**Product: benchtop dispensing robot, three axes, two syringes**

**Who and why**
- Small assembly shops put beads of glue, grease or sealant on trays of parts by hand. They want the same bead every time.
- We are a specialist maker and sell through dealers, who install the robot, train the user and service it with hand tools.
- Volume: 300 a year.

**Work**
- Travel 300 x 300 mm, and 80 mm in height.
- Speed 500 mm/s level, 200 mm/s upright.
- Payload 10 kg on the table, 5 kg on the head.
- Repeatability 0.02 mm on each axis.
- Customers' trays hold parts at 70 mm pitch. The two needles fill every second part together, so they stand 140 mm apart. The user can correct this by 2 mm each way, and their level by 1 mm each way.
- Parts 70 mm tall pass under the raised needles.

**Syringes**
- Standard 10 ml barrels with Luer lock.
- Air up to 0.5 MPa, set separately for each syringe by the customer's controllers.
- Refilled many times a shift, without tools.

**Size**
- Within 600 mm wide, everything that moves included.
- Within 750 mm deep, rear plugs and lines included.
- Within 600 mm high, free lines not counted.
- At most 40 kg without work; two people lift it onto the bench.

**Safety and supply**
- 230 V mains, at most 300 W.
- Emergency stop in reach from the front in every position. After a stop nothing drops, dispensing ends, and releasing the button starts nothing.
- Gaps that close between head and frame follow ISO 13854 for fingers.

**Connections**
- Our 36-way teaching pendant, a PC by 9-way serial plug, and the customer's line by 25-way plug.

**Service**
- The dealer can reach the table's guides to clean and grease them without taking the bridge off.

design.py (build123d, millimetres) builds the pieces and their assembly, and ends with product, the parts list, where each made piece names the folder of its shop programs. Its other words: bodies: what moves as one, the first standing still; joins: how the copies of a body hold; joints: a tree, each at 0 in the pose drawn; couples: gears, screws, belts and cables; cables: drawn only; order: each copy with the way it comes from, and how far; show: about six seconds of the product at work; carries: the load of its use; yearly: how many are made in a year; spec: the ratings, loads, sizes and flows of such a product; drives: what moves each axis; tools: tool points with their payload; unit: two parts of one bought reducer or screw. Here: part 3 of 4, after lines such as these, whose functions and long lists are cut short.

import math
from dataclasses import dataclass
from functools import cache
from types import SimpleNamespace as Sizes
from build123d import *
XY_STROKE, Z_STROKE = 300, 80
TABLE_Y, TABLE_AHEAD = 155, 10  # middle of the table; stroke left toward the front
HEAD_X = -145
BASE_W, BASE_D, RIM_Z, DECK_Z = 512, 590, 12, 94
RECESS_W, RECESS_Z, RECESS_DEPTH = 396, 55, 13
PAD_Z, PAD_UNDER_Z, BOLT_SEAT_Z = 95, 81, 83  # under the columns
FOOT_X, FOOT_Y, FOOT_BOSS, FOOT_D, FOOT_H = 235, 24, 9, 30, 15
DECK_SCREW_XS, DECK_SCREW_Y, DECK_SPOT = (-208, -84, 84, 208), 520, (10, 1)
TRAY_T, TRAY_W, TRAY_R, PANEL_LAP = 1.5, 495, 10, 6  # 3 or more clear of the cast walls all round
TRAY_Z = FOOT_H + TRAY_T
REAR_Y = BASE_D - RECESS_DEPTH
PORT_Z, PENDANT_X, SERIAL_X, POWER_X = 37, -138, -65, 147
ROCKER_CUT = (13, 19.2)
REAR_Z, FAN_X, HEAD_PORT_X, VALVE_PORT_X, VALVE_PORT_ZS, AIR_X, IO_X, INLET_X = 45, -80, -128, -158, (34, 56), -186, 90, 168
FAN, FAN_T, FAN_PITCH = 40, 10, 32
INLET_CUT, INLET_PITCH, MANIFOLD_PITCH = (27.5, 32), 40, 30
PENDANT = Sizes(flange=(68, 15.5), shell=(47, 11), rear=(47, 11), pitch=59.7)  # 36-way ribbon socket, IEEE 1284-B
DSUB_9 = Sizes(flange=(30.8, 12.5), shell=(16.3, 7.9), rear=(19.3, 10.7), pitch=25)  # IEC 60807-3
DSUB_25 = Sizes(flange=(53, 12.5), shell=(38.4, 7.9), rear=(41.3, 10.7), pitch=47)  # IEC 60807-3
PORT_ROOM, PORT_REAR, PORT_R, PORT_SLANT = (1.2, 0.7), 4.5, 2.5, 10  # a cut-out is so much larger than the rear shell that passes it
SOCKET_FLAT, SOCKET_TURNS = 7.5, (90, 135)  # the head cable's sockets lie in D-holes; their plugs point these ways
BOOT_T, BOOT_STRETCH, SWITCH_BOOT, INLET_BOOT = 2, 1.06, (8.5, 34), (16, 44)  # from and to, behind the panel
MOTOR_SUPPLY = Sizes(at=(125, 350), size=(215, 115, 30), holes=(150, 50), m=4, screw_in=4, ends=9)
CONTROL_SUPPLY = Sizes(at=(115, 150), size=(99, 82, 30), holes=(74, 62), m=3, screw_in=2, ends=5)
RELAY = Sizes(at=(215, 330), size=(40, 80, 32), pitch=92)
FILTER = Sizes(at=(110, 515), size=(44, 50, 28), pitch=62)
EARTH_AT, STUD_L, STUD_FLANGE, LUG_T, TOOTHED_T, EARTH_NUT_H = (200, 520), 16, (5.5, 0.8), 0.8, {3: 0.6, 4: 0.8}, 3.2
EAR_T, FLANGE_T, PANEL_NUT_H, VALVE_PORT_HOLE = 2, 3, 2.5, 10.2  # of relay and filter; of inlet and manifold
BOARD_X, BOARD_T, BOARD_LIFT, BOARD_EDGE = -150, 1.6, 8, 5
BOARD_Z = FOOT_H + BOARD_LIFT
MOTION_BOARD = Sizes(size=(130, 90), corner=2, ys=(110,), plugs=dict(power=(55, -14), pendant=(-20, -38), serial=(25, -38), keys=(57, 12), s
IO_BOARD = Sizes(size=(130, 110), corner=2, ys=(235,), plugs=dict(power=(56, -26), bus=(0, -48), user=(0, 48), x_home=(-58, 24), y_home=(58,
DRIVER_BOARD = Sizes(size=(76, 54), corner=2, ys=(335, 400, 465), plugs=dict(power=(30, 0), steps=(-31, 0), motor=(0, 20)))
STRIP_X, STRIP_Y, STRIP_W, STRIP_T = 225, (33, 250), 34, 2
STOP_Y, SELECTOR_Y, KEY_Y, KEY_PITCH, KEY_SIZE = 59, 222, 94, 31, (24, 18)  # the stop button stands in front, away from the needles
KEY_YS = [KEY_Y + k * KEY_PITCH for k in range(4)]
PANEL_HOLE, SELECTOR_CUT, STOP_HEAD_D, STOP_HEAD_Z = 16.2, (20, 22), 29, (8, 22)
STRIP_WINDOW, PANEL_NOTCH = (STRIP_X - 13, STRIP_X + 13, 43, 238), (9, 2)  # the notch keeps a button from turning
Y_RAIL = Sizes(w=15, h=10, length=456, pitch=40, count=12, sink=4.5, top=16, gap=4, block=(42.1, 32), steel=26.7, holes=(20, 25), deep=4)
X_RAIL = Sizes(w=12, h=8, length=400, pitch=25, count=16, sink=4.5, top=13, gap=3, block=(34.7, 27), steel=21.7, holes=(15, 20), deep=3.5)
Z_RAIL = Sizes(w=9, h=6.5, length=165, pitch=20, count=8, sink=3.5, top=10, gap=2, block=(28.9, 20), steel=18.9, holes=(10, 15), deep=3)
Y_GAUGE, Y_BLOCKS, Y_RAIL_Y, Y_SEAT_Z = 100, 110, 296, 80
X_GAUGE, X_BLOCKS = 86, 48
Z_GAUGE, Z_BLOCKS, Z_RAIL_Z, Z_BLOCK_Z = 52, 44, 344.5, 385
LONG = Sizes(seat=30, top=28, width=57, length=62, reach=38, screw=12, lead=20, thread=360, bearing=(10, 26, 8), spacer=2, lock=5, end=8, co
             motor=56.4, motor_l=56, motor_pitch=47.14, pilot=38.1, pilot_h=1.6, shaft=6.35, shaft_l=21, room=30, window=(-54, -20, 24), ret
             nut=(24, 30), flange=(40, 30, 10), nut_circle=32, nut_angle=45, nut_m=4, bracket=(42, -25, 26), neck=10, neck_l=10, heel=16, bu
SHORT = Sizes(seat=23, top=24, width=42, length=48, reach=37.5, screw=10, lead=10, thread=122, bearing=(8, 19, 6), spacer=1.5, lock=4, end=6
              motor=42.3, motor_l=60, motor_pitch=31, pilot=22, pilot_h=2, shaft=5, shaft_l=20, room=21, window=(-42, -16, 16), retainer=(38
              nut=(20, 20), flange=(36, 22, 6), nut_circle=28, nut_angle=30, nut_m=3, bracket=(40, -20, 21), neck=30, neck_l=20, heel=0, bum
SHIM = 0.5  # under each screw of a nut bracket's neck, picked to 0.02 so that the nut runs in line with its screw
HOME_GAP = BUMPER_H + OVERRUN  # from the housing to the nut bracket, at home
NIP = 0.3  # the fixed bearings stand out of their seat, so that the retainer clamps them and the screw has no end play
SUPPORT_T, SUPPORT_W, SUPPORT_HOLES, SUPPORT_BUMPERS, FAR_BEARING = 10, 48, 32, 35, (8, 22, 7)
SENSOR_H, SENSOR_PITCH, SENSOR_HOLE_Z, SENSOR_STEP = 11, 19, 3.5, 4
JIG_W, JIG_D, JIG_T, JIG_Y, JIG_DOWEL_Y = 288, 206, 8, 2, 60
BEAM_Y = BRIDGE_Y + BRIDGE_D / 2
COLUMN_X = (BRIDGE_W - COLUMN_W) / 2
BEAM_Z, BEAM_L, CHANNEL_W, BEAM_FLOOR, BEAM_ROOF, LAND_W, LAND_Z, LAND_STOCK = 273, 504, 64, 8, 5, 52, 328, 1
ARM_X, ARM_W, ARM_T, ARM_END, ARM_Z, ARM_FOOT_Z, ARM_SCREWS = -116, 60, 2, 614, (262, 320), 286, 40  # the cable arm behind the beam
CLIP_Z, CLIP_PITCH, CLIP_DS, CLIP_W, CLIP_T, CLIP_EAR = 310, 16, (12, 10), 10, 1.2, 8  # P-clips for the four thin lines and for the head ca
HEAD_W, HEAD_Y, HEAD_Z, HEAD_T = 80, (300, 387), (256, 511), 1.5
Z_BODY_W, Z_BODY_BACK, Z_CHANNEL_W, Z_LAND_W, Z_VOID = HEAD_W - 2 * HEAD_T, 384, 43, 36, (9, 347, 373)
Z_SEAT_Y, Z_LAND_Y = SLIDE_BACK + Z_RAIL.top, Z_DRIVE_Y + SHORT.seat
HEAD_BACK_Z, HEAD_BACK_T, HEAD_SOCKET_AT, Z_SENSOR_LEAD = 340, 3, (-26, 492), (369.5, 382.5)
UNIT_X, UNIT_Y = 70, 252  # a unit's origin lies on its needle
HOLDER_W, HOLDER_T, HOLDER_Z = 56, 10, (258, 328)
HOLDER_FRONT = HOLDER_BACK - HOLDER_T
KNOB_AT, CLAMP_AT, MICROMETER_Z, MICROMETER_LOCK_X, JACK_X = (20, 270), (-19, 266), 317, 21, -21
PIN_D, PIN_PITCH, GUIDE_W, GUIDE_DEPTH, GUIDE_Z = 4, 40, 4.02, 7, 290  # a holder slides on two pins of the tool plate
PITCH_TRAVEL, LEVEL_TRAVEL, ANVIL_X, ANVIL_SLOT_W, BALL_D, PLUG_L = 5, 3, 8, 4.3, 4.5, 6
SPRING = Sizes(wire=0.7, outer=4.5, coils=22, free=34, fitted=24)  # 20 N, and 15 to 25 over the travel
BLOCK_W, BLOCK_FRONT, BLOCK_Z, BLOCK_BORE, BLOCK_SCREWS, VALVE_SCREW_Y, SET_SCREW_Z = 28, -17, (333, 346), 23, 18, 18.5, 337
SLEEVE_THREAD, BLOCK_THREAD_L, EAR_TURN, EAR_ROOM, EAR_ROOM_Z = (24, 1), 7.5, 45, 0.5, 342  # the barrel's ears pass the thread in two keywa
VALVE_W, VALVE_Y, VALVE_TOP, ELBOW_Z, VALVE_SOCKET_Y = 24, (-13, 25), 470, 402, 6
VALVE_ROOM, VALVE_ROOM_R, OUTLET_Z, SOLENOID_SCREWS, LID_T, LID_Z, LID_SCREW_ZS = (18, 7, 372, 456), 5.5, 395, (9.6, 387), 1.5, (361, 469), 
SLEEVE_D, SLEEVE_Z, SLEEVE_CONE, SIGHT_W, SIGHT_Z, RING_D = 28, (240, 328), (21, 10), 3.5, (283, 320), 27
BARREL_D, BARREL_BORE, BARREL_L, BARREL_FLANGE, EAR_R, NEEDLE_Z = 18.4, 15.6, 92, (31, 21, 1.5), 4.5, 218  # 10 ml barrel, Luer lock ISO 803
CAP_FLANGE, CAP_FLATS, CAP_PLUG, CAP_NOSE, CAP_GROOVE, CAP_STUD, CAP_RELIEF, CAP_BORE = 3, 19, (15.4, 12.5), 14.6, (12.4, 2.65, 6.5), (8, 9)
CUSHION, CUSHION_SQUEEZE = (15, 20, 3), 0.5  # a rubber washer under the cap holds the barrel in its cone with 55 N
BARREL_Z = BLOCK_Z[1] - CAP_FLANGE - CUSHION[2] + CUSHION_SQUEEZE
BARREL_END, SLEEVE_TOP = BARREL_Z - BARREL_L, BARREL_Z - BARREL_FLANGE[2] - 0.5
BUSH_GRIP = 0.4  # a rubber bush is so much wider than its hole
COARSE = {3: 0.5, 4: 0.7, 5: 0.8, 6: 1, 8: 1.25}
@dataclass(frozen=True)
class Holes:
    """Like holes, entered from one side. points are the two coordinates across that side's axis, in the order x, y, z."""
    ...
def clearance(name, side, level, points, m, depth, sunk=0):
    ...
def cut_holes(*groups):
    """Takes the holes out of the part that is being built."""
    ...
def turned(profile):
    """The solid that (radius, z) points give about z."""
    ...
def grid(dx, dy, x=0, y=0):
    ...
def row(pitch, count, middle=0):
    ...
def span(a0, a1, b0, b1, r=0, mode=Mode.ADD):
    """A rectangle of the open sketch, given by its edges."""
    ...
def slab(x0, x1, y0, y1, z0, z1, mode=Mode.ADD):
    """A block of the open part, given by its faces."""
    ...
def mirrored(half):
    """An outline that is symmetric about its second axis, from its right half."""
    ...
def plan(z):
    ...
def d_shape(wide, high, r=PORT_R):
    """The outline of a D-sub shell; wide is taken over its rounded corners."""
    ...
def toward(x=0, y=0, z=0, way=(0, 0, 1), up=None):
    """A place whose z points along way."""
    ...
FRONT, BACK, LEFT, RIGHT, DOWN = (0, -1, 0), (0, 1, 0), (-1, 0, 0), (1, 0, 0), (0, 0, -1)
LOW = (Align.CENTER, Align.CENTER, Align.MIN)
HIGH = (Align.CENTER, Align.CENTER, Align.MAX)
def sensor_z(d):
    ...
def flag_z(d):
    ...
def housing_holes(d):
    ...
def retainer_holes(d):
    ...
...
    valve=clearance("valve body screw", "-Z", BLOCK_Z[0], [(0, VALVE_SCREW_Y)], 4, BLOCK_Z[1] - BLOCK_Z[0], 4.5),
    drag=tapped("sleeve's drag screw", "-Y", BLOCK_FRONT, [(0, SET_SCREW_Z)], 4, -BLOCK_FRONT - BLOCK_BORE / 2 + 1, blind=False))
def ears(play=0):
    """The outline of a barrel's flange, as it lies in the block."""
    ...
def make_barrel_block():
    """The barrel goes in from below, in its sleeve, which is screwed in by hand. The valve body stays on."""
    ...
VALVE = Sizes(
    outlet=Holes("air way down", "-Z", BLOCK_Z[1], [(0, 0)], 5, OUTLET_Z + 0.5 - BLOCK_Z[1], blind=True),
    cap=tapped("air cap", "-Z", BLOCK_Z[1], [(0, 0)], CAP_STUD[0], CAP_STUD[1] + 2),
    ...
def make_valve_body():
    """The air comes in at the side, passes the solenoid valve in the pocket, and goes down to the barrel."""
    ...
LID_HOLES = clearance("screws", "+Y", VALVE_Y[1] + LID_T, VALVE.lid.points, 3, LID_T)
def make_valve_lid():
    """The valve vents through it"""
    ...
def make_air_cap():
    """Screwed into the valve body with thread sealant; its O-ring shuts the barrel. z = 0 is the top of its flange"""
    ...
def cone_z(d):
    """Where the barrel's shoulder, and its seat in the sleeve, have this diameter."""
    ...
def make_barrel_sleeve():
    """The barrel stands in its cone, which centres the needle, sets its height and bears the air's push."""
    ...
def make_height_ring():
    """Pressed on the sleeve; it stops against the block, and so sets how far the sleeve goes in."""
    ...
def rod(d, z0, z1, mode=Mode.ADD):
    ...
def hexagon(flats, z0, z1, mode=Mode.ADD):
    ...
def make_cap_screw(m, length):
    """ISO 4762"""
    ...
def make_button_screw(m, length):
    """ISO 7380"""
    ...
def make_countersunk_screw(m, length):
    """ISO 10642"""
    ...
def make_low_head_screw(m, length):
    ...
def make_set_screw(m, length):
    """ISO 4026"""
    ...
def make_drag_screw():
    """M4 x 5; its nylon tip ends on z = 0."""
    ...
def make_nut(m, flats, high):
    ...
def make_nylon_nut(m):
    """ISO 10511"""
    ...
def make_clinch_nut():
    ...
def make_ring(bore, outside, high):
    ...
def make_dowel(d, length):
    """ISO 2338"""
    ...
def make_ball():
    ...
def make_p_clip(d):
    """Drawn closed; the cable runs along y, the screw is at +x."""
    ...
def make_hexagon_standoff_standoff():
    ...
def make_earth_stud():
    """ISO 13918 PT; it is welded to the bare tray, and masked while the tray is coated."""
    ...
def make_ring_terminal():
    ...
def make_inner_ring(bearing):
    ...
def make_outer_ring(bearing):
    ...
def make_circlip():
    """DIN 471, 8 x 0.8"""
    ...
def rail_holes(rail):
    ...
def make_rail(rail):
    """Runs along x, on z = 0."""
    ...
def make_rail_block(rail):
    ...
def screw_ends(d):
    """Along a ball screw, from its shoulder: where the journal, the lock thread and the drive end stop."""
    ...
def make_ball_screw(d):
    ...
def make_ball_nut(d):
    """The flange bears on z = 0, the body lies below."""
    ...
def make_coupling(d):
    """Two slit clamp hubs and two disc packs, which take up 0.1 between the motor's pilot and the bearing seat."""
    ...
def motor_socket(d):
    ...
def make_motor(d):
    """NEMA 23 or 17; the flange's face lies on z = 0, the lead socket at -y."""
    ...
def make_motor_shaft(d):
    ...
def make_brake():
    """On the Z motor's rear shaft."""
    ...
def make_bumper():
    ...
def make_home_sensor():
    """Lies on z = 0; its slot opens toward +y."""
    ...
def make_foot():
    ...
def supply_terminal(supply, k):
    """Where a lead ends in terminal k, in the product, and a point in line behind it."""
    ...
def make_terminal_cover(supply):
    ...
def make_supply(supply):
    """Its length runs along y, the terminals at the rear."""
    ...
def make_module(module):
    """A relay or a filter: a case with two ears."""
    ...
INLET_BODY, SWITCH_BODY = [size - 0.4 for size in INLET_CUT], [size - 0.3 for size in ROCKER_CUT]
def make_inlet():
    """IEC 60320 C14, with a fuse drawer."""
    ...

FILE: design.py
def make_boot(body, r, ends, leads):
    """Is stretched over the body of a mains part and shuts in its tabs; the leads leave by a slot, given by its two ends."""
    inside = [size / BOOT_STRETCH for size in body]
    with BuildPart() as boot:
        with BuildSketch(plan(-ends[0])):
            RectangleRounded(inside[0] + 2 * BOOT_T, inside[1] + 2 * BOOT_T, r + BOOT_T)
        extrude(amount=ends[0] - ends[1])
        with BuildSketch(plan(-ends[0])):
            RectangleRounded(*inside, r)
        extrude(amount=ends[0] - ends[1] + BOOT_T, mode=Mode.SUBTRACT)
        with BuildSketch(plan(-ends[1])):
            span(-2.8, 2.8, *leads, 2.5)
        extrude(amount=BOOT_T, mode=Mode.SUBTRACT)
    return boot.part


def make_fan():
    with BuildPart() as fan:
        with BuildSketch():
            RectangleRounded(FAN, FAN, 3)
            Circle(FAN / 2 - 1, mode=Mode.SUBTRACT)
            Circle(FAN / 4)
            with PolarLocations(0.36 * FAN, 7):
                Rectangle(0.27 * FAN, 1.2, rotation=15)
            with Locations(*grid(FAN_PITCH, FAN_PITCH)):
                Circle(3.5 / 2, mode=Mode.SUBTRACT)
        extrude(amount=FAN_T)
    return fan.part


def make_port_shell(port):
    """The flange lies on the panel, at z = 0; the rear shell passes through it."""
    with BuildPart() as shell:
        with BuildSketch():
            RectangleRounded(*port.flange, 2.5)
        extrude(amount=1)
        extrude(d_shape(*port.shell), 7)
        extrude(d_shape(*port.rear), -PORT_REAR)
        extrude(d_shape(port.shell[0] - 1.2, port.shell[1] - 1.2, 1.9), 7, both=True, mode=Mode.SUBTRACT)
        cut_holes(Holes("screws", "+Z", 1, grid(port.pitch, 0), 3.1, 1))
        if port is PENDANT:  # bails that lock the plug
            for s in (-1, 1):
                for y in (-6, 5):
                    slab(s * 26, s * 33.5, y, y + 1, 1, 7)
    return shell.part


def make_port_insert(port, pins):
    with BuildPart() as insert:
        extrude(d_shape(port.shell[0] - 1.2, port.shell[1] - 1.2, 1.9), 6.5, both=True)
        with BuildSketch(plan(6.5)):
            if port is PENDANT:
                Rectangle(40, 3)
            else:
                with Locations(*[(x, 1.4) for x in row(2.77, pins // 2 + 1)], *[(x, -1.4) for x in row(2.77, pins // 2)]):
                    Circle(0.55)
        extrude(amount=-5, mode=Mode.SUBTRACT)
    return insert.part


def make_jack_screw():
    with BuildPart() as screw:
        hexagon(4.8, 0, 5)
        rod(3, -8, 0)
        rod(2.8, 1, 5, Mode.SUBTRACT)
    return screw.part


def snap_body(cut, panel, depth):
    """The body of a snap-in switch, with a wedge behind the panel at each end."""
    with BuildPart() as body:
        Box(cut[0] - 0.3, cut[1] - 0.3, depth, align=HIGH)
        with BuildSketch(Plane.YZ):
            Polygon(*mirrored([(cut[1] / 2 - 0.2, -8), (cut[1] / 2 + 0.5, -panel - 0.6), (cut[1] / 2 - 0.2, -panel + 0.1)]), align=None)
        extrude(amount=3, both=True)
    return body.part


def make_power_switch():
    with BuildPart() as switch:
        with BuildSketch():
            RectangleRounded(15, 21, 1)
        extrude(amount=2)
        add(snap_body(ROCKER_CUT, TRAY_T, 12.5))
        with Locations(*[(x, y, -16) for x, y in grid(5.8, 7)]):
            Box(0.8, 4.8, 7.5)
    return switch.part


def make_power_rocker():
    with BuildPart() as rocker:
        with BuildSketch(Plane.YZ):
            Polygon((-8, 2), (8, 2), (8, 2.4), (0, 2.8), (-7.5, 5.5), align=None)
        extrude(amount=5.5, both=True)
    return rocker.part


def make_selector():
    """Two push-wheel digits."""
    with BuildPart() as selector:
        with BuildSketch():
            RectangleRounded(SELECTOR_CUT[0] + 3, SELECTOR_CUT[1] + 3, 1)
        extrude(amount=2.5)
        add(snap_body(SELECTOR_CUT, STRIP_T, 24))
        with Locations((0, 0, 2.5)):
            with GridLocations(8, 16, 2, 2):
                Box(5, 4, 2, align=LOW)
            with GridLocations(8, 0, 2, 1):
                Box(5, 7, 1, align=HIGH, mode=Mode.SUBTRACT)
    return selector.part


def panel_lug():
    """Lies in the notch of the button strip."""
    slab(0, PANEL_NOTCH[0] - 0.3, 0.15 - PANEL_NOTCH[1] / 2, PANEL_NOTCH[1] / 2 - 0.15, 0.5 - STRIP_T, 0)


def make_key_body():
    with BuildPart() as key:
        Box(*KEY_SIZE, 4, align=LOW)
        panel_lug()
        rod(16, -12, 0)
        rod(14.5, -24, -12)
        slab(1 - KEY_SIZE[0] / 2, KEY_SIZE[0] / 2 - 1, 1 - KEY_SIZE[1] / 2, KEY_SIZE[1] / 2 - 1, 1.5, 4, Mode.SUBTRACT)
    return key.part


def make_key_lens():
    with BuildPart() as lens:
        with Locations((0, 0, 1.5)):
            Box(KEY_SIZE[0] - 1.95, KEY_SIZE[1] - 1.95, 5, align=LOW)
        fillet(lens.edges().group_by(Axis.Z)[-1], 0.8)
    return lens.part


def make_stop_body():
    with BuildPart() as body:
        rod(20, 0, 4)
        panel_lug()
        rod(13, 4, STOP_HEAD_Z[0])
        rod(16, -10, 0)
        rod(15, -26, -10)
    return body.part


def make_stop_head():
    with BuildPart() as head:
        rod(STOP_HEAD_D, *STOP_HEAD_Z)
        fillet(head.edges().group_by(Axis.Z)[-1], 7)
        fillet(head.edges().group_by(Axis.Z)[0], 1.5)
    return head.part


def make_socket(thread, barrel, behind):
    """A keyed round panel socket; its flange lies on z = 0."""
    with BuildPart() as socket:
        rod(thread, -behind, 0)
        if thread / 2 > SOCKET_FLAT:
            slab(-thread, -SOCKET_FLAT, -thread, thread, -behind, 0, Mode.SUBTRACT)
        hexagon(thread + 2, 0, 2)
        rod(barrel, 2, 10)
        rod(barrel - 2.5, 3, 10, Mode.SUBTRACT)
        slab(barrel / 2 - 2, barrel / 2 - 1, -0.5, 0.5, 3, 10)
    return socket.part


def make_valve_plug():
    with BuildPart() as plug:
        add(turned([(5, 2), (7, 2), (7, 13), (5.5, 14), (5.5, 17), (6.8, 18), (6.8, 29), (5, 31), (5, 37), (3.2, 42), (0, 42), (0, 10.5), (5, 10.5)]))
    return plug.part


HEAD_PLUG_OUT = Vector(32, 0, 26)


def make_head_plug():
    with BuildPart() as plug:
        rod(21, 2, 16)
        rod(18, 16, HEAD_PLUG_OUT.Z + 9.5)
        with Locations(toward(0, 0, HEAD_PLUG_OUT.Z, RIGHT)):
            Cylinder(8, HEAD_PLUG_OUT.X, align=LOW)
        rod(14, 2, 10.5, Mode.SUBTRACT)
    return plug.part


AIR_INLETS, AIR_OUTLETS, MANIFOLD_H = grid(11, 0, 0, -5), grid(11, 0, 0, 5), 20


def make_air_manifold():
    """Two ways that do not meet, one for each dispensing unit."""
    with BuildPart() as manifold:
        Box(22, 22, MANIFOLD_H, align=LOW)
        with BuildSketch():
            RectangleRounded(12, MANIFOLD_PITCH + 9, 3)
        extrude(amount=FLANGE_T)
        for (x, inlet), (_, outlet) in zip(AIR_INLETS, AIR_OUTLETS):
            slab(x - 2, x + 2, inlet - 2, outlet + 2, 3, 7, Mode.SUBTRACT)
        cut_holes(Holes("outlets", "+Z", MANIFOLD_H, AIR_OUTLETS, 4, 14), Holes("inlets", "+Z", MANIFOLD_H, AIR_INLETS, 6, 14), clearance("screws", "+Z", FLANGE_T, grid(0, MANIFOLD_PITCH), 3, FLANGE_T))
    return manifold.part


ELBOW_OUT = Vector(18.5, 0, 12)


def make_elbow():
    with BuildPart() as elbow:
        rod(5, -4, 0)
        hexagon(8, 0, 4)
        rod(8, 4, ELBOW_OUT.Z)
        with Locations(toward(-5, 0, ELBOW_OUT.Z, RIGHT)):
            Cylinder(5, ELBOW_OUT.X + 5, align=LOW)
        rod(2.5, -4, ELBOW_OUT.Z, Mode.SUBTRACT)
        with Locations(toward(-1.5, 0, ELBOW_OUT.Z, RIGHT)):
            Cylinder(2.02, ELBOW_OUT.X + 2, align=LOW, mode=Mode.SUBTRACT)
    return elbow.part


SOLENOID_TOP = 434


def make_solenoid_valve():
    floor, foot = VALVE_ROOM[1], SOLENOID_SCREWS[1]
    with BuildPart() as valve:
        slab(-7.5, 7.5, floor, floor + 4, foot - 4, foot + 4)
        slab(-7.5, 7.5, floor, floor + 16, foot + 4, SOLENOID_TOP)
        cut_holes(Holes("screws", "+Y", floor + 4, VALVE.solenoid.points, 3.2, 4), Holes("ports", "-Y", floor, VALVE.ports.points, 2, 5))
        slab(-1, 1, floor + 3, floor + 5, OUTLET_Z - 2, ELBOW_Z + 1, Mode.SUBTRACT)
    return valve.part


LUER_Z, LUER_D = BARREL_END - 4, 10


def make_barrel():
    bore, outside = BARREL_BORE / 2, BARREL_D / 2
    with BuildPart() as barrel:
        add(turned([(bore, BARREL_Z), (bore, BARREL_END + 1), (1, LUER_Z + 1), (1, LUER_Z - 9), (2, LUER_Z - 9), (2.27, LUER_Z), (4, LUER_Z), (4, LUER_Z - 8), (LUER_D / 2, LUER_Z - 8),
                    (LUER_D / 2, cone_z(LUER_D)), (outside, BARREL_END), (outside, BARREL_Z)]))
        with BuildSketch(plan(BARREL_Z)):
            add(ears())
            Circle(bore, mode=Mode.SUBTRACT)
        extrude(amount=-BARREL_FLANGE[2])
    return barrel.part


def make_piston():
    with BuildPart() as piston:
        add(turned([(0, -4), (BARREL_BORE / 2, 0), (BARREL_BORE / 2, 10), (BARREL_BORE / 2 - 1, 10), (BARREL_BORE / 2 - 1, 1), (0, -2.5)]))
    return piston.part


def make_needle():
    with BuildPart() as needle:
        add(turned([(2.21, LUER_Z - 2), (2, LUER_Z - 9), (1.8, LUER_Z - 13), (0.3, LUER_Z - 17), (0.3, NEEDLE_Z), (0.5, NEEDLE_Z), (0.5, LUER_Z - 20), (1.8, LUER_Z - 20), (3.8, LUER_Z - 15), (3.8, LUER_Z - 2)]))
    return needle.part


def make_o_ring():
    with BuildPart() as ring:
        Torus(7, 1)
    return ring.part


def make_knob():
    with BuildPart() as knob:
        rod(4, -16, 0)
        rod(8, 0, 3)
        with BuildSketch(plan(3)):
            Circle(5)
            with PolarLocations(5, 12):
                Circle(0.5, mode=Mode.SUBTRACT)
        extrude(amount=7)
    return knob.part


def make_micrometer():
    """Its shoulder lies on z = 0; the spindle reaches the third pin."""
    with BuildPart() as head:
        rod(3.5, ANVIL_X + PIN_D / 2 - HOLDER_W / 2, -10)
        rod(6, -10, 0)
        add(turned([(0, 0), (3.8, 0), (3.8, 5), (4.6, 8), (4.6, 20.5), (4, 21), (0, 21)]))
    return head.part


# ================================================================ places
AT_TABLE, AT_BEAM, AT_HEAD = Pos(0, TABLE_Y), Pos(0, BEAM_Y), Pos(HEAD_X, 0)
AT_STRIP = Pos(STRIP_X, 0, DECK_Z)
AT_COLUMNS = [Pos(-COLUMN_X, BEAM_Y) * Rot(Z=180), Pos(COLUMN_X, BEAM_Y)]
AT_UNITS = [Pos(HEAD_X + x, UNIT_Y) for x in UNIT_XS]
LONG_DRIVES = [Y_DRIVE, X_DRIVE]
AT_BRACKETS = [Y_DRIVE * Pos(Y_NUT_AT), X_DRIVE * Pos(X_NUT_AT)]
AT_Z_BRACKET = Z_DRIVE * Pos(HOME_GAP)
AT_SUPPORTS = [at * Pos(LONG.thread) for at in LONG_DRIVES]
AT_MOTORS = [Y_DRIVE * toward(-LONG.length, way=RIGHT, up=DOWN), X_DRIVE * toward(-LONG.length, way=RIGHT, up=FRONT)]
AT_Z_MOTOR = Z_DRIVE * toward(-SHORT.length, way=RIGHT, up=FRONT)
AT_Y_RAILS = [toward(x, Y_RAIL_Y, Y_SEAT_Z, up=BACK) for x in row(Y_GAUGE, 2)]
AT_X_RAILS = [toward(0, y, BEAM_Z, DOWN, RIGHT) for y in row(X_GAUGE, 2, BEAM_Y)]
AT_Z_RAILS = [toward(x, Z_SEAT_Y, Z_RAIL_Z, FRONT, (0, 0, 1)) for x in row(Z_GAUGE, 2, HEAD_X)]
Y_BLOCK_XS, X_BLOCK_XS, Z_BLOCK_XS = row(Y_BLOCKS, 2, TABLE_Y - Y_RAIL_Y), row(X_BLOCKS, 2, HEAD_X), row(Z_BLOCKS, 2, Z_BLOCK_Z - Z_RAIL_Z)  # along their rails
AT_HEAD_SOCKETS = [toward(*at, BACK, Vector(RIGHT).rotate(Axis.Y, -turn))
                   for at, turn in zip([(HEAD_PORT_X, REAR_Y, REAR_Z), (HEAD_X + HEAD_SOCKET_AT[0], Z_BODY_BACK + HEAD_BACK_T, HEAD_SOCKET_AT[1])], SOCKET_TURNS)]
AT_ARM = Pos(ARM_X)
AT_CLIPS = [toward(x, ARM_END, CLIP_Z, BACK, ear) for x, ear in zip(row(CLIP_PITCH, 2, ARM_X), (LEFT, RIGHT))]
AT_BALL = AT_UNITS[1] * toward(ANVIL_X - (PIN_D + BALL_D) / 2, HOLDER_MIDDLE, MICROMETER_Z, LEFT)

AT_SPRING = AT_BALL * Pos(Z=math.sqrt((BALL_D / 2) ** 2 - (SPRING.outer / 2 - SPRING.wire) ** 2))
AT_VALVE_SOCKETS = [at * Pos(0, VALVE_SOCKET_Y, VALVE_TOP) for at in AT_UNITS] + TRAY.valves.places()
AT_ELBOWS = [at * toward(VALVE_W / 2, 0, ELBOW_Z, RIGHT, (0, 0, 1)) for at in AT_UNITS]
AT_KEYS = [AT_STRIP * Pos(0, y, STRIP_T) for y in KEY_YS]
AT_STOP = AT_STRIP * Pos(0, STOP_Y, STRIP_T)
# On the earth stud: washer, the inlet's lug and its own nut; then the lugs of the wires to the base and to the filter, a washer and a second nut.
AT_EARTH, AT_BOND, LUG_STACK = Pos(*EARTH_AT, TRAY_Z + STUD_FLANGE[1]), toward(*BOND_AT, BOLT_SEAT_Z, DOWN, FRONT), TOOTHED_T[4] + LUG_T
AT_LUGS = [AT_EARTH * Pos(Z=TOOTHED_T[4]) * Rot(Z=90), AT_EARTH * Pos(Z=LUG_STACK + EARTH_NUT_H) * Rot(Z=-90), AT_BOND * Pos(Z=TOOTHED_T[4]),
           AT_EARTH * Pos(Z=LUG_STACK + EARTH_NUT_H + LUG_T) * Rot(Z=180)]


def along(x):
    """On a drive's axis, with z along it."""
    return toward(x, way=RIGHT, up=BACK)


def on_front(x):
    return toward(x, RECESS_DEPTH, PORT_Z, FRONT, RIGHT)


def on_rear(x):
    return toward(x, REAR_Y, REAR_Z, BACK, LEFT)


def sensor_place(d):
    return along(-SENSOR_STEP) * Pos(0, sensor_z(d))


def each(part, outer, inner=(Location(),)):
    """Copies of a part at every inner place of every outer place."""
    return [a * b * part for a in outer for b in inner]


if __name__ == "__main__":
    cap, button, sunk, dowel = cache(make_cap_screw), cache(make_button_screw), cache(make_countersunk_screw), cache(make_dowel)
    here, head, z_drive = [Location()], [AT_HEAD], [Z_DRIVE]
    housing, z_housing, bracket, z_bracket = housing_holes(LONG), housing_holes(SHORT), bracket_holes(LONG), bracket_holes(SHORT)
    flag, sensor, bumper, lens, panel_nut = make_home_flag(), make_home_sensor(), make_bumper(), make_key_lens(), make_nut(16, 19, PANEL_NUT_H)
    nylon_nut, toothed = make_nylon_nut(3), make_ring(4.3, 8, TOOTHED_T[4])
    at_flags = [at * Pos(Z=flag_z(d)) for at, d in zip([*AT_BRACKETS, AT_Z_BRACKET], (LONG, LONG, SHORT))]
    at_sensors = [at * sensor_place(d) for at, d in zip([*LONG_DRIVES, Z_DRIVE], (LONG, LONG, SHORT))]
    pair, z_pair = ([along(NIP - k * d.bearing[2]) for k in (2, 1)] for d in (LONG, SHORT))
    assembly = Compound(children=[
        Location() * make_base(),  # Base-1
        *each(button(4, 6), here, BASE.spare.places(DECK_SPOT[1])),  # Blanking screw
        Pos(*BASE.leads.points[0], PAD_UNDER_Z) * make_ring(15, BASE.leads.d + BUSH_GRIP, BASE.leads.depth),  # Column lead bush-1
        *each(make_foot(), here, [Pos(x, y, FOOT_H) for x, y in FEET]),  # Foot
        *each(make_drive_housing(), LONG_DRIVES),  # Drive housing
        *each(dowel(4, 12), LONG_DRIVES, housing.dowels.places(6.5)),  # Housing dowel
        *each(make_inner_ring(LONG.bearing), LONG_DRIVES, pair),  # Fixed bearing inner ring
        *each(make_outer_ring(LONG.bearing), LONG_DRIVES, pair),  # Fixed bearing outer ring
        *each(make_bearing_retainer(), LONG_DRIVES, [Pos(NIP)]),  # Bearing retainer
        *each(sunk(3, 10), LONG_DRIVES, retainer_holes(LONG).places(-NIP)),  # Retainer screw
        *each(make_ball_screw(LONG), LONG_DRIVES, [along(NIP)]),  # Ball screw
        *each(make_ball_nut(LONG), AT_BRACKETS, [along(LONG.nut[1])]),  # Ball nut
        *each(make_nut_bracket(), AT_BRACKETS),  # Nut bracket
        *each(cap(4, 18), AT_BRACKETS, bracket.nut.places(-LONG.flange[2])),  # Ball nut screw
        *each(make_ring(5, 10, SHIM), AT_BRACKETS, bracket.heel.places() + bracket.neck.places()),  # Neck shim
        *each(make_ring(10, 14, LONG.spacer), LONG_DRIVES, [pair[0] * Pos(Z=-LONG.spacer)]),  # Bearing spacer
        *each(make_nut(10, 16, LONG.lock), LONG_DRIVES, [pair[0] * Pos(Z=-LONG.spacer - LONG.lock)]),  # Lock nut
        *each(make_coupling(LONG), LONG_DRIVES, [along(LONG.coupling_x)]),  # Coupling
        *each(make_motor(LONG), AT_MOTORS),  # Motor
        *each(make_motor_shaft(LONG), AT_MOTORS),  # Motor shaft
        *each(cap(4, 14), LONG_DRIVES, housing.motor.places(-5)),  # Motor screw
        *each(make_end_support(), AT_SUPPORTS),  # End support
        *each(make_inner_ring(FAR_BEARING), AT_SUPPORTS, [along(NIP)]),  # Far bearing inner ring
        *each(make_outer_ring(FAR_BEARING), AT_SUPPORTS, [along(NIP)]),  # Far bearing outer ring
        *each(make_circlip(), AT_SUPPORTS, [along(NIP + FAR_BEARING[2] + 0.05)]),  # Circlip
        *each(bumper, LONG_DRIVES, housing.bumper.places()),  # Home bumper
        *each(bumper, z_drive, z_housing.bumper.places()),  # Home bumper
        *each(bumper, AT_SUPPORTS, SUPPORT.bumper.places()),  # Far bumper
        *each(bumper, head, CARRIAGE.bumper.places()),  # Far bumper
        *each(sensor, at_sensors),  # Home sensor
        *each(button(3, 8), at_sensors, [Pos(x, y, 3) for x, y in grid(SENSOR_PITCH, 0, 0, SENSOR_HOLE_Z)]),  # Sensor screw
        *each(flag, at_flags),  # Home flag
        *each(button(3, 6), at_flags, FLAG_HOLES.seats()),  # Flag screw
        *each(button(5, 16), here, BASE.drive.seats()),  # Y drive screw
        *each(make_rail(Y_RAIL), AT_Y_RAILS),  # Y rail
        *each(make_rail_block(Y_RAIL), AT_Y_RAILS, [Pos(x) for x in Y_BLOCK_XS]),  # Y block
        *each(cap(3, 12), AT_Y_RAILS, rail_holes(Y_RAIL).seats()),  # Y rail screw
        AT_TABLE * make_saddle(),  # Saddle-1
        *each(cap(3, 10), [AT_TABLE], SADDLE.blocks.seats()),  # Y block screw
        *each(button(5, 16), [AT_TABLE], SADDLE.neck.seats()),  # Y neck screw
        *each(dowel(PIN_D, 12), [AT_TABLE], SADDLE.edge.places(12.5)),  # Reference pin
        *each(dowel(4, 12), [AT_TABLE], SADDLE.dowels.places(6)),  # Table dowel
        Location() * make_y_cover(),  # Y cover-1
        *each(make_hexagon_standoff_standoff(), BASE.posts.places()),  # Y cover standoff
        *each(button(4, 12), BASE.posts.backs()),  # Standoff screw
        *each(make_low_head_screw(4, 8), Y_COVER_SCREWS.seats()),  # Y cover screw
        AT_TABLE * make_table(),  # Table-1
        *each(cap(4, 25), [AT_TABLE], TABLE.screws.seats()),  # Table screw
        *each(dowel(5, 14), [AT_TABLE], TABLE.jig_dowels.places(7)),  # Jig dowel
        AT_TABLE * make_jig_plate(),  # Jig plate-1
        *each(button(5, 12), [AT_TABLE], JIG.screws.seats()),  # Jig screw
        *each(make_column(), AT_COLUMNS),  # Column
        *each(dowel(4, 12), AT_COLUMNS, COLUMN.foot_dowels.places(6.5) + COLUMN.top_dowel.places(6.5)),  # Column dowel
        *each(cap(8, 30), here, [toward(x, y, BOLT_SEAT_Z, DOWN) for x, y in COLUMN_BOLTS]),  # Column bolt
        AT_BEAM * make_beam(),  # Beam-1
        *each(cap(8, 25), here, [Pos(x, y, BEAM_Z + BEAM_FLOOR) for x, y in COLUMN_BOLTS]),  # Beam bolt
        *each(make_rail(X_RAIL), AT_X_RAILS),  # X rail
        *each(make_rail_block(X_RAIL), AT_X_RAILS, [Pos(x) for x in X_BLOCK_XS]),  # X block
        *each(cap(3, 10), AT_X_RAILS, rail_holes(X_RAIL).seats()),  # X rail screw
        *each(button(5, 12), [AT_BEAM], BEAM.drive.seats()),  # X drive screw
        X_DRIVE * make_screw_guard(),  # Screw guard-1
        *each(button(3, 6), [X_DRIVE], GUARD_SCREWS.seats()),  # Guard screw
        AT_BEAM * make_beam_cover(),  # Beam cover-1
        *each(button(3, 6), [AT_BEAM], BEAM_COVER.front.seats() + BEAM_COVER.rear.seats()),  # Beam cover screw
        AT_ARM * make_cable_arm(),  # Cable arm-1
        *each(button(4, 10), [AT_ARM], ARM.foot.seats()),  # Cable arm screw
        AT_CLIPS[0] * make_p_clip(CLIP_DS[0]),  # Line clip-1
        AT_CLIPS[1] * make_p_clip(CLIP_DS[1]),  # Head cable clip-1
        *each(button(4, 12), [AT_ARM], ARM.clips.places(-2 * CLIP_T)),  # Clip screw
        *each(make_nylon_nut(4), [AT_ARM], ARM.clips.backs()),  # Clip nut
        AT_HEAD * make_x_carriage(),  # X carriage-1
        *each(dowel(PIN_D, 12), head, CARRIAGE.edge.places(6.5)),  # Reference pin
        *each(cap(3, 10), head, CARRIAGE.blocks.seats()),  # X block screw
        *each(cap(5, 16), head, CARRIAGE.neck.seats()),  # X neck screw
        AT_HEAD * make_z_body(),  # Z body-1
        *each(dowel(4, 12), head, Z_BODY.dowels.places(6.5)),  # Z body dowel
        *each(cap(5, 16), head, CARRIAGE.body.seats()),  # Z body screw
        *each(make_rail(Z_RAIL), AT_Z_RAILS),  # Z rail
        *each(make_rail_block(Z_RAIL), AT_Z_RAILS, [Pos(x) for x in Z_BLOCK_XS]),  # Z block
        *each(cap(3, 8), AT_Z_RAILS, rail_holes(Z_RAIL).seats()),  # Z rail screw
        Z_DRIVE * make_z_housing(),  # Z housing-1
        *each(dowel(4, 12), z_drive, z_housing.dowels.places(6.5)),  # Housing dowel
        *each(make_inner_ring(SHORT.bearing), z_drive, z_pair),  # Z bearing inner ring
        *each(make_outer_ring(SHORT.bearing), z_drive, z_pair),  # Z bearing outer ring
        Z_DRIVE * Pos(NIP) * make_z_retainer(),  # Z retainer-1
        *each(sunk(3, 10), z_drive, retainer_holes(SHORT).places(-NIP)),  # Retainer screw
        Z_DRIVE * along(NIP) * make_ball_screw(SHORT),  # Z ball screw-1
        AT_Z_BRACKET * along(SHORT.nut[1]) * make_ball_nut(SHORT),  # Z ball nut-1
        AT_Z_BRACKET * make_z_nut_bracket(),  # Z nut bracket-1
        *each(button(3, 12), [AT_Z_BRACKET], z_bracket.nut.places(-SHORT.flange[2])),  # Z ball nut screw
        *each(make_ring(4, 8, SHIM), [AT_Z_BRACKET], z_bracket.neck.places()),  # Z neck shim
        Z_DRIVE * z_pair[0] * Pos(Z=-SHORT.spacer) * make_ring(8, 11, SHORT.spacer),  # Z bearing spacer-1
        Z_DRIVE * z_pair[0] * Pos(Z=-SHORT.spacer - SHORT.lock) * make_nut(8, 13, SHORT.lock),  # Z lock nut-1
        Z_DRIVE * along(SHORT.coupling_x) * make_coupling(SHORT),  # Z coupling-1
        AT_Z_MOTOR * make_motor(SHORT),  # Z motor-1
        AT_Z_MOTOR * make_motor_shaft(SHORT),  # Z motor shaft-1
        AT_Z_MOTOR * make_brake(),  # Z brake-1
        *each(cap(3, 45), z_drive, z_housing.motor_heads.seats()),  # Z motor screw
        *each(button(4, 12), head, Z_BODY.drive.seats()),  # Z drive screw
        AT_HEAD * make_z_slide(),  # Z slide-1
        *each(cap(3, 8), head, SLIDE.blocks.seats()),  # Z block screw
        *each(cap(4, 14), head, SLIDE.neck.seats()),  # Z neck screw
        *each(dowel(4, 10), head, SLIDE.dowels.places(6.5)),  # Tool plate dowel
        AT_HEAD * make_head_back(),  # Head back-1
        *each(sunk(3, 8), head, HEAD_BACK_HOLES.seats()),  # Head back screw
        AT_HEAD * make_head_cover(),  # Head cover-1
        *each(button(3, 6), head, HEAD_COVER.left.seats() + HEAD_COVER.right.seats()),  # Head cover screw
        AT_HEAD * AT_BROW_SCREW * toward(z=-HEAD_T, way=DOWN) * make_clinch_nut(),  # Brow nut-1
        AT_HEAD * AT_BROW_SCREW * button(4, 6),  # Brow screw-1
        AT_HEAD * make_tool_plate(),  # Tool plate-1
        *each(cap(3, 12), head, PLATE.screws.seats()),  # Tool plate screw
        *each(dowel(PIN_D, 14), head, PLATE.pins.places(7.5)),  # Guide pin
        AT_UNITS[0] * make_level_holder(),  # Level holder-1
        AT_UNITS[0] * Pos(*JACK.points[0], MICROMETER_Z + PIN_D / 2 + 12) * cap(3, 12),  # Level screw-1
        AT_UNITS[1] * make_tool_holder(),  # Tool holder-1
        AT_BALL * make_ball(),  # Spring ball-1
        AT_SPRING * make_return_spring(),  # Return spring-1
        AT_SPRING * Pos(Z=SPRING.fitted + PLUG_L) * make_set_screw(6, PLUG_L),  # Spring plug-1
        *each(make_knob(), AT_UNITS, [toward(KNOB_AT[0], HOLDER_FRONT, KNOB_AT[1], FRONT)]),  # Thumb screw
        *each(cap(4, 16), AT_UNITS, [toward(CLAMP_AT[0], HOLDER_FRONT, CLAMP_AT[1], FRONT)]),  # Holder screw
        AT_UNITS[1] * HOLDER.stem.places()[0] * make_micrometer(),  # Micrometer head-1
        AT_UNITS[1] * Pos(*HOLDER.lock.points[0], MICROMETER_Z + 3 + 10) * cap(3, 10),  # Micrometer lock-1
        *each(make_barrel_block(), AT_UNITS),  # Barrel block
        *each(cap(4, 12), AT_UNITS, HOLDER_SCREWS.seats()),  # Barrel block screw
        *each(make_valve_body(), AT_UNITS),  # Valve body
        *each(cap(4, 16), AT_UNITS, BLOCK.valve.seats()),  # Valve body screw
        *each(make_solenoid_valve(), AT_UNITS),  # Solenoid valve
        *each(cap(3, 8), AT_UNITS, VALVE.solenoid.places(-4)),  # Solenoid screw
        *each(make_valve_lid(), AT_UNITS),  # Valve lid
        *each(button(3, 6), AT_UNITS, LID_HOLES.seats()),  # Lid screw
        *each(make_elbow(), AT_ELBOWS),  # Air elbow
        *each(make_socket(10, 10, 6), AT_VALVE_SOCKETS),  # Valve socket
        *each(make_nut(10, 12, 2), TRAY.valves.backs()),  # Valve socket nut
        *each(make_valve_plug(), AT_VALVE_SOCKETS),  # Valve plug
        *each(make_air_cap(), AT_UNITS, [Pos(Z=BLOCK_Z[1])]),  # Air cap
        *each(make_o_ring(), AT_UNITS, [Pos(Z=BLOCK_Z[1] - CAP_FLANGE - CAP_GROOVE[2] - CAP_GROOVE[1] / 2)]),  # O-ring
        *each(make_ring(*CUSHION), AT_UNITS, [Pos(Z=BARREL_Z - CUSHION_SQUEEZE)]),  # Barrel cushion
        *each(make_barrel(), AT_UNITS),  # Barrel
        *each(make_piston(), AT_UNITS, [Pos(Z=sum(SIGHT_Z) / 2)]),  # Piston
        *each(make_needle(), AT_UNITS),  # Needle
        *each(make_barrel_sleeve(), AT_UNITS),  # Barrel sleeve
        *each(make_height_ring(), AT_UNITS, [Pos(Z=SLEEVE_Z[1])]),  # Height ring
        *each(make_drag_screw(), AT_UNITS, [toward(0, -SLEEVE_THREAD[0] / 2, SET_SCREW_Z, FRONT)]),  # Sleeve set screw
        AT_STRIP * make_button_strip(),  # Button strip-1
        *each(button(3, 6), [AT_STRIP], STRIP_HOLES.seats()),  # Strip screw
        *each(make_key_body(), AT_KEYS),  # Key body
        AT_KEYS[0] * lens,  # Green lens-1
        AT_KEYS[1] * lens,  # Red lens-1
        *each(lens, AT_KEYS[2:]),  # Amber lens
        AT_STRIP * Pos(0, SELECTOR_Y, STRIP_T) * make_selector(),  # Programme switch-1
        AT_STOP * make_stop_body(),  # Stop button body-1
        AT_STOP * make_stop_head(),  # Stop button head-1
        *each(panel_nut, [*AT_KEYS, AT_STOP], [Pos(Z=-STRIP_T - PANEL_NUT_H) * Rot(Z=30)]),  # Panel nut
        *each(make_socket(16, 14, 9), AT_HEAD_SOCKETS),  # Head socket
        *each(panel_nut, [at * Pos(Z=-t - PANEL_NUT_H) for at, t in zip(AT_HEAD_SOCKETS, (TRAY_T, HEAD_BACK_T))]),  # Panel nut
        *each(make_head_plug(), AT_HEAD_SOCKETS),  # Head plug
        Location() * make_chassis_tray(),  # Chassis tray-1
        *each(button(4, 10), here, TRAY.screws.seats()),  # Tray screw
        *each(make_ring(3, 4.2, BOARD_LIFT), here, [Pos(x, y, FOOT_H) for x, y in BOARD_POSTS]),  # Board standoff
        Pos(BOARD_X, *MOTION_BOARD.ys, BOARD_Z) * make_motion_board(),  # Motion board-1
        Pos(BOARD_X, *IO_BOARD.ys, BOARD_Z) * make_io_board(),  # IO board-1
        *each(make_driver_board(), [Pos(BOARD_X, y, BOARD_Z) for y in DRIVER_BOARD.ys]),  # Driver board
        *each(button(3, 6), here, [Pos(x, y, BOARD_Z + BOARD_T) for x, y in BOARD_POSTS]),  # Board screw
        Pos(*MOTOR_SUPPLY.at, TRAY_Z) * make_supply(MOTOR_SUPPLY),  # Motor supply-1
        Pos(*MOTOR_SUPPLY.at, TRAY_Z) * make_terminal_cover(MOTOR_SUPPLY),  # Motor supply cover-1
        *each(toothed, TRAY.motor_supply.seats()),  # Motor supply washer
        *each(button(4, 6), TRAY.motor_supply.places(-TOOTHED_T[4])),  # Motor supply screw
        Pos(*CONTROL_SUPPLY.at, TRAY_Z) * make_supply(CONTROL_SUPPLY),  # Control supply-1
        Pos(*CONTROL_SUPPLY.at, TRAY_Z) * make_terminal_cover(CONTROL_SUPPLY),  # Control supply cover-1
        *each(make_ring(3.2, 6, TOOTHED_T[3]), TRAY.control_supply.seats()),  # Control supply washer
        *each(button(3, 4), TRAY.control_supply.places(-TOOTHED_T[3])),  # Control supply screw
        Pos(*RELAY.at, TRAY_Z) * make_module(RELAY),  # Safety relay-1
        Pos(*FILTER.at, TRAY_Z) * make_module(FILTER),  # Mains filter-1
        *each(button(3, 8), TRAY.modules.seats()),  # Module screw
        *each(nylon_nut, TRAY.modules.backs(EAR_T)),  # Module nut
        Pos(*EARTH_AT, TRAY_Z) * make_earth_stud(),  # Earth stud-1
        *each(make_ring_terminal(), AT_LUGS),  # Earth terminal
        *each(toothed, [AT_EARTH, AT_LUGS[3] * Pos(Z=LUG_T), AT_BOND]),  # Earth washer
        *each(make_nut(4, 7, EARTH_NUT_H), [AT_EARTH], [Pos(Z=LUG_STACK), Pos(Z=2 * LUG_STACK + EARTH_NUT_H + LUG_T)]),  # Earth nut
        AT_BOND * Pos(Z=LUG_STACK) * cap(4, 8),  # Earth screw-1
        on_front(PENDANT_X) * make_port_shell(PENDANT),  # Pendant socket shell-1
        on_front(PENDANT_X) * make_port_insert(PENDANT, 36),  # Pendant socket insert-1
        *each(button(3, 8), TRAY.pendant.places(-1)),  # Pendant socket screw
        on_front(SERIAL_X) * make_port_shell(DSUB_9),  # Serial socket shell-1
        on_front(SERIAL_X) * make_port_insert(DSUB_9, 9),  # Serial socket insert-1
        on_rear(IO_X) * make_port_shell(DSUB_25),  # IO socket shell-1
        on_rear(IO_X) * make_port_insert(DSUB_25, 25),  # IO socket insert-1
        *each(make_jack_screw(), TRAY.serial.places(-1) + TRAY.io.places(-1)),  # Jack screw
        on_front(POWER_X) * make_power_switch(),  # Power switch-1
        on_front(POWER_X) * make_power_rocker(),  # Power rocker-1
        on_front(POWER_X) * make_boot(SWITCH_BODY, 0.3, SWITCH_BOOT, (-6.3, 6.3)),  # Switch boot-1
        on_rear(INLET_X) * make_inlet(),  # Mains inlet-1
        on_rear(INLET_X) * make_boot(INLET_BODY, 2.2, INLET_BOOT, (-1, 8.5)),  # Inlet boot-1
        *each(sunk(3, 10), TRAY.inlet.places(-FLANGE_T)),  # Inlet screw
        on_rear(AIR_X) * make_air_manifold(),  # Air manifold-1
        *each(button(3, 10), TRAY.manifold.places(-FLANGE_T)),  # Manifold screw
        on_rear(FAN_X) * Pos(Z=-TRAY_T - FAN_T) * make_fan(),  # Fan-1
        *each(button(3, 16), TRAY.fan.seats()),  # Fan screw
        *each(nylon_nut, TRAY.pendant.backs() + TRAY.serial.backs()),  # Front panel nut
        *each(nylon_nut, TRAY.io.backs() + TRAY.inlet.backs() + TRAY.manifold.backs() + TRAY.fan.backs(FAN_T)),  # Rear panel nut
    ])

# ================================================================ the product
IVORY, BLUE, BRIGHT, BLACK_STEEL = "#ece8da paint", "#27308f paint", "aluminium", "blackened steel"
BLUE_ANODISED, GREY_ANODISED, BLACK_ANODISED = "#27308f anodised", "#747a76 anodised", "#1e1e24 anodised"
PLATE_ALLOY, PROFILE_ALLOY, SHEET_ALLOY, SHEET_STEEL = "aluminium 6061-T6", "aluminium 6063-T6", "aluminium 5052-H32", "steel DC01"
STRONG_STEEL = "structural steel S355"
UP = (0, 0, 1)


def made(name, material, finish, **more):
    return {name: {"folder": name.lower().replace(" ", "_"), "material": material, "finish": finish, **more}}


def bought(name, what, material, finish, grams, threads=(), **more):
    return {name: {"bought": what, "material": material, "finish": finish, "grams": grams, **({"threads": list(threads)} if threads else {}), **more}}


def standard(what, *names, finish=None):
    return {name: {"bought": what, **({"finish": finish} if finish else {})} for name in names}


def thread(male, d, pitch, z0, z1, x=0, y=0):
    return {"male": male, "d": d, "pitch": pitch, "from": [x, y, z0], "to": [x, y, z1]}


def guide(axis, rail, what, rail_grams, block_grams):
    holes = [thread(False, 3, 0.5, rail.top, rail.top - rail.deep, x, y) for x, y in grid(*rail.holes)]
    return bought(f"{axis} rail", what, "bearing steel", "ground steel", rail_grams) | bought(f"{axis} block", what, "bearing steel", "ground steel", block_grams, holes)


def ball_screw(screw, nut, d, screw_grams, nut_grams):
    what, (journal, lock, _) = f"ball screw and nut {d.screw} x {d.lead}, thread {d.thread} long", screw_ends(d)
    return bought(screw, what, "bearing steel", "bright steel", screw_grams, [thread(True, d.bearing[0], 1, lock, journal)]) | bought(nut, what, "bearing steel", "grey steel", nut_grams)


def supply_threads(supply):
    return [thread(False, supply.m, COARSE[supply.m], 0, supply.screw_in, x, y) for x, y in grid(*reversed(supply.holes))]


def unit(what, *parts):
    """The parts of one bought unit: (name, material, finish, grams, threads)."""
    return {name: entry for part in parts for name, entry in bought(part[0], what, *part[1:]).items()}


def of(name, *numbers):
    return [f"{name}-{k}" for k in numbers]


def run(name, last, first=1):
    return of(name, *range(first, last + 1))


def share(name, count, k):
    """The copies that belong to the k-th of several like groups."""
    return run(name, count * k, count * (k - 1) + 1)


def put(copies, way=None, travel=40, **more):
    copies = [copies] if isinstance(copies, str) else copies
    return {"put": copies, **({"from": [round(v, 6) for v in way], "travel": travel} if way else {}), **more}


def group(name, *steps):
    return {"group": name, "steps": list(steps)}


def point(at, p=(0, 0, 0)):
    return tuple((at * Pos(*p)).position)


def heading(at, way):
    return tuple(Vector(point(at, way)) - at.position)


Z_NUT_COPIES = ["Z ball nut-1", "Z nut bracket-1", *run("Z ball nut screw", 4), "Home flag-3", *share("Flag screw", 2, 3)]


def drive_steps(axis, k, at, nut_at):
    """Builds the k-th drive aside: Y and X from the shared pieces, Z from its own."""
    out, back, under = heading(at, RIGHT), heading(at, LEFT), heading(at, DOWN)
    long = axis != "Z"

    def own(name, count=1):
        return share(name, count, k) if long else run("Z " + name[0].lower() + name[1:], count)

    pair = zip(*(share(f"Fixed bearing {ring} ring", 2, k) if long else run(f"Z bearing {ring} ring", 2) for ring in ("inner", "outer")))
    screw = group(f"{axis} screw", put(own("Ball screw") + own("Ball nut")), put(own("Nut bracket"), back, nut_at + 90), put(own("Ball nut screw", 4), out, 30),
                  put(f"Home flag-{k}", back, 20), put(share("Flag screw", 2, k), back, 20))
    steps = [put(f"Drive housing-{k}" if long else "Z housing-1"), put(share("Housing dowel", 2, k), under, 20), *[put(list(rings), out, 30) for rings in pair],
             put(f"Bearing retainer-{k}" if long else "Z retainer-1", out, 20), put(share("Retainer screw", 4, k), out, 20),
             put(f"Home sensor-{k}", out, 20), put(share("Sensor screw", 2, k), out, 20), put(share("Home bumper", 2, k) if long else "Home bumper-5", out, 20),
             screw, put(f"@{axis} screw", out, 60), put(own("Bearing spacer"), back, 70), put(own("Lock nut"), back, 70), put(own("Coupling"), back, 60),
             put(own("Motor") + own("Motor shaft") + ["Z brake-1"] * (not long), back, 40)]
    if long:
        steps += [put(own("Motor screw", 4), back, 90), put([f"Far bearing inner ring-{k}", f"Far bearing outer ring-{k}"], out, 20), put(f"Circlip-{k}", out, 15),
                  group(f"{axis} support", put(f"End support-{k}"), put(share("Far bumper", 2, k), back, 20)), put(f"@{axis} support", out, 30)]
    else:  # the nut is run down its stroke, to let a key at the motor's screws
        steps += [put(own("Motor screw", 4), out, 60, aside=dict.fromkeys(Z_NUT_COPIES, [0, 0, -Z_STROKE]))]
    return group(f"{axis} drive", *steps)


def guide_steps(axis, rail, rails, block_xs):
    """Each rail comes with its blocks, which are pushed aside for the screws that they cover."""
    steps, covers = [], [any(abs(x - at) < rail.block[0] / 2 + 3 for at in block_xs) for x in row(rail.pitch, rail.count)]
    for k, at in enumerate(rails, 1):
        blocks, screws, way = share(f"{axis} block", len(block_xs), k), share(f"{axis} rail screw", rail.count, k), heading(at, UP)
        push = [round(v, 3) for v in heading(at, (-math.copysign(block_xs[-1] - block_xs[0] + rail.block[0] + 10, block_xs[0]), 0, 0))]
        steps += [put([f"{axis} rail-{k}", *blocks], way), put([screw for screw, covered in zip(screws, covers) if not covered], way, 30),
                  put([screw for screw, covered in zip(screws, covers) if covered], way, 30, aside=dict.fromkeys(blocks, push))]
    return steps


def dispenser_steps(k, holder):
    valve = group(f"valve {k}", put(f"Valve body-{k}"), put(f"Solenoid valve-{k}", BACK, 30), put(share("Solenoid screw", 2, k), BACK, 30), put(f"Valve socket-{k}", UP, 20),
                  put(f"Valve lid-{k}", BACK, 10), put(share("Lid screw", 2, k), BACK, 15), put(f"Air elbow-{k}", RIGHT, 15), put(f"Air cap-{k}", DOWN, 20),
                  put(f"Barrel cushion-{k}", DOWN, 20), put(f"O-ring-{k}", DOWN, 15))
    unit = group(f"dispenser {k}", put(f"Barrel block-{k}"), put(f"Sleeve set screw-{k}", FRONT, 15), valve, put(f"@valve {k}", UP, 25), put(f"Valve body screw-{k}", DOWN, 30),
                 put(holder, BACK, 20), put(share("Barrel block screw", 2, k), BACK, 25))
    return [unit, put(f"@dispenser {k}", FRONT, 30), put([f"Holder screw-{k}", f"Thumb screw-{k}"], FRONT, 70)]


def syringe_steps(k):
    """As at each refill: the syringe drops into its sleeve, and the sleeve is screwed up into the block."""
    syringe = group(f"syringe {k}", put([f"Barrel-{k}", f"Piston-{k}"]), put(f"Needle-{k}", DOWN, 20))
    return [group(f"sleeve {k}", put(f"Barrel sleeve-{k}"), put(f"Height ring-{k}", UP, 20), syringe, put(f"@syringe {k}", UP, 140)), put(f"@sleeve {k}", DOWN, 20)]


def rotor(k):
    return [*of("Ball screw", k), *share("Fixed bearing inner ring", 2, k), *[f"{name}-{k}" for name in ("Bearing spacer", "Lock nut", "Coupling", "Motor shaft", "Far bearing inner ring", "Circlip")]]


def nut_copies(k):
    return [f"Ball nut-{k}", f"Nut bracket-{k}", *share("Ball nut screw", 4, k), f"Home flag-{k}", *share("Flag screw", 2, k), *share("Neck shim", 2, k)]


def laid(body, d, *corners):
    """Points and headings along straight runs between the corners, joined by bends of 3.2 diameters."""
    points = [Vector(p) for p in corners]
    ways = [(b - a).normalized() for a, b in zip(points, points[1:])]
    stops = [(points[0], ways[0])]
    for p, a, b in zip(points[1:], ways, ways[1:]):
        lead = 3.2 * d * math.tan(math.radians(a.get_angle(b)) / 2)
        stops += [(p - a * lead, a), (p + b * lead, b)]
    return [[body, [round(v, 1) for v in p], [round(v, 3) for v in way]] for p, way in [*stops, (points[-1], ways[-1])]]


def lead(d, finish, *corners, body="frame"):
    return {"d": d, "finish": finish, "through": laid(body, d, *corners)}


def plug(sizes, name, k=0):
    """Where a cable meets a board."""
    x, y = sizes.plugs[name]
    return (BOARD_X + x, sizes.ys[k] + y, BOARD_Z + BOARD_T)


def over(p, z=52):
    return (p[0], p[1], z)


def jumper(d, finish, start, end, *between, z=52):
    """Rises from one terminal, runs under the ribs and comes down on another."""
    return lead(d, finish, start, over(start, z), *[over(p, z) for p in between], over(end, z), end)


def from_supply(supply, k, z):
    """Out of a terminal, from under its cover, and up to z."""
    end, behind = supply_terminal(supply, k)
    return end, behind, over(behind, z)


def relay_terminal(x, y):
    return (RELAY.at[0] + x, RELAY.at[1] + y, TRAY_Z + RELAY.size[2])


def loop(d, body, start, way, crest, clip, aside, *tail):
    """A free loop from the head over the beam to a clip on the cable arm, and on down to the base; aside is its place in the clip."""
    x, y, z = point(AT_CLIPS[clip], (0, 0, CLIP_DS[clip] / 2 + CLIP_T))
    x, y = x + aside[0], y + aside[1]
    return {"d": d, "finish": "black rubber", "through": [[body, list(start), list(way)], ["head", list(crest), list(BACK)], *laid("frame", d, (x, y, z + 30), (x, y, z - 70), *tail)]}


def bead(nest_x):
    left, right = row(44, 2, nest_x + UNIT_X - HEAD_X)
    rear, front = row(140, 2, UNIT_Y - TABLE_Y - JIG_Y)
    sides = [({"Y": front}, 0.5), ({"X": right}, 0.2), ({"Y": rear}, 0.5), ({"X": left}, 0.2)]
    return [{"move": {"X": left, "Y": rear}, "seconds": 0.5}, {"move": {"Z": -78}, "seconds": 0.5},
            *[{"move": move, "seconds": seconds, "steady": True} for move, seconds in sides], {"move": {"Z": -20}, "seconds": 0.4}]


LENSES = ["Green lens-1", "Red lens-1", *run("Amber lens", 2)]
WIRE, MAINS, SIGNAL, EARTH = "black rubber", "brown plastic", "grey plastic", "green plastic"
Y_LEAD, X_LEAD, Z_LEAD = (point(at, motor_socket(d)) for at, d in zip([*AT_MOTORS, AT_Z_MOTOR], (LONG, LONG, SHORT)))
Y_SENSOR, X_SENSOR, Z_SENSOR = (point(at * sensor_place(d), (-12.5, 5.5, 1.5)) for at, d in zip([*LONG_DRIVES, Z_DRIVE], (LONG, LONG, SHORT)))
HEAD_PINS = Vector(point(AT_HEAD_SOCKETS[1], (0, 0, -9)))
REAR_PINS = Vector(point(AT_HEAD_SOCKETS[0], (0, 0, -9)))
KEY_PINS = [point(at, (0, 0, -24)) for at in AT_KEYS] + [point(AT_STRIP, (0, SELECTOR_Y, STRIP_T - 24))]
LUG_ENDS = [point(at, (17, 0, 2.2)) for at in AT_LUGS]
STOP_PINS = point(AT_STOP, (0, 0, -26))
FILTER_IN, FILTER_OUT = ((FILTER.at[0] + s * FILTER.size[0] / 2, FILTER.at[1], 36) for s in (1, -1))
FILTER_EARTH = (FILTER_IN[0], FILTER.at[1] - 15, LUG_ENDS[3][2])
RESET_PINS, RELAY_FRONT = point(AT_KEYS[-1], (-5, 0, -24)), RELAY.at[1] - RELAY.size[1] / 2
SWITCH_TABS = [point(on_front(POWER_X), (0, y, -19.75)) for y in row(7, 2)]
BESIDE_DRIVE_Y, CROSSING_Y, BUS_X = BEAM_Y + (CHANNEL_W + LONG.width) / 4, 60, -58
VALVE_TOPS = [point(at, (0, 0, 42)) for at in AT_VALVE_SOCKETS]
AIR_ENDS = [point(on_rear(AIR_X), (x, y, MANIFOLD_H)) for x, y in AIR_OUTLETS]

product = {
    "name": "Three-axis bench dispensing robot, 300 x 300 x 80, with two syringe units",
    "yearly": 300,
    "pieces": {
        **made("Base", "aluminium A356", IVORY), **made("Chassis tray", SHEET_STEEL, "#d9d4c2 paint"), **made("Button strip", SHEET_ALLOY, "#3a3a3e paint"),
        **made("Y cover", STRONG_STEEL, IVORY), **made("Saddle", PLATE_ALLOY, BRIGHT), **made("Table", PLATE_ALLOY, BRIGHT), **made("Jig plate", PLATE_ALLOY, BLACK_ANODISED),
        **made("Drive housing", PLATE_ALLOY, BRIGHT), **made("Bearing retainer", "mild steel S235", "zinc steel"), **made("Nut bracket", PLATE_ALLOY, BRIGHT),
        **made("End support", PLATE_ALLOY, BRIGHT), **made("Home flag", "stainless steel 304", "stainless steel"), **made("Screw guard", "stainless steel 304", "stainless steel"),
        **made("Column", PROFILE_ALLOY, IVORY), **made("Beam", PROFILE_ALLOY, BRIGHT), **made("Beam cover", SHEET_STEEL, IVORY), **made("X carriage", PLATE_ALLOY, BRIGHT),
        **made("Z body", PROFILE_ALLOY, BRIGHT), **made("Z housing", PLATE_ALLOY, BRIGHT), **made("Z retainer", "mild steel S235", "zinc steel"), **made("Z nut bracket", PLATE_ALLOY, BRIGHT),
        **made("Z slide", PLATE_ALLOY, GREY_ANODISED), **made("Head cover", SHEET_ALLOY, BLUE), **made("Head back", SHEET_ALLOY, BLUE), **made("Tool plate", PLATE_ALLOY, BRIGHT),
        **made("Tool holder", PLATE_ALLOY, GREY_ANODISED), **made("Level holder", PLATE_ALLOY, GREY_ANODISED), **made("Return spring", "spring steel", "bright steel"),
        **made("Cable arm", SHEET_STEEL, IVORY), **made("Valve lid", SHEET_ALLOY, BLUE),
        **made("Barrel block", PLATE_ALLOY, BRIGHT, threads=[thread(False, *SLEEVE_THREAD, BLOCK_Z[0], BLOCK_Z[0] + BLOCK_THREAD_L)]),
        **made("Valve body", PLATE_ALLOY, BLUE_ANODISED, threads=[thread(False, CAP_STUD[0], 1.25, BLOCK_Z[1], BLOCK_Z[1] + CAP_STUD[1] + 2)]),
        **made("Air cap", PLATE_ALLOY, BRIGHT, threads=[thread(True, CAP_STUD[0], 1.25, CAP_RELIEF[1], CAP_STUD[1])]),
        **made("Barrel sleeve", PLATE_ALLOY, GREY_ANODISED, threads=[thread(True, *SLEEVE_THREAD, BLOCK_Z[0], SLEEVE_TOP)]), **made("Height ring", PLATE_ALLOY, BLUE_ANODISED),
        **made("Motion board", "FR4", "green plastic"), **made("IO board", "FR4", "green plastic"), **made("Driver board", "FR4", "green plastic"),
        **guide("Y", Y_RAIL, "profile rail and carriage miniature 15, standard, 456 long, 4.61 kN", 480, 59),
        **guide("X", X_RAIL, "profile rail and carriage miniature 12, standard, 400 long, 2.84 kN", 260, 34),
        **guide("Z", Z_RAIL, "profile rail and carriage miniature 9, standard, 165 long, 1.86 kN", 63, 16),
        **ball_screw("Ball screw", "Ball nut", LONG, 320, 137), **ball_screw("Z ball screw", "Z ball nut", SHORT, 80, 58),
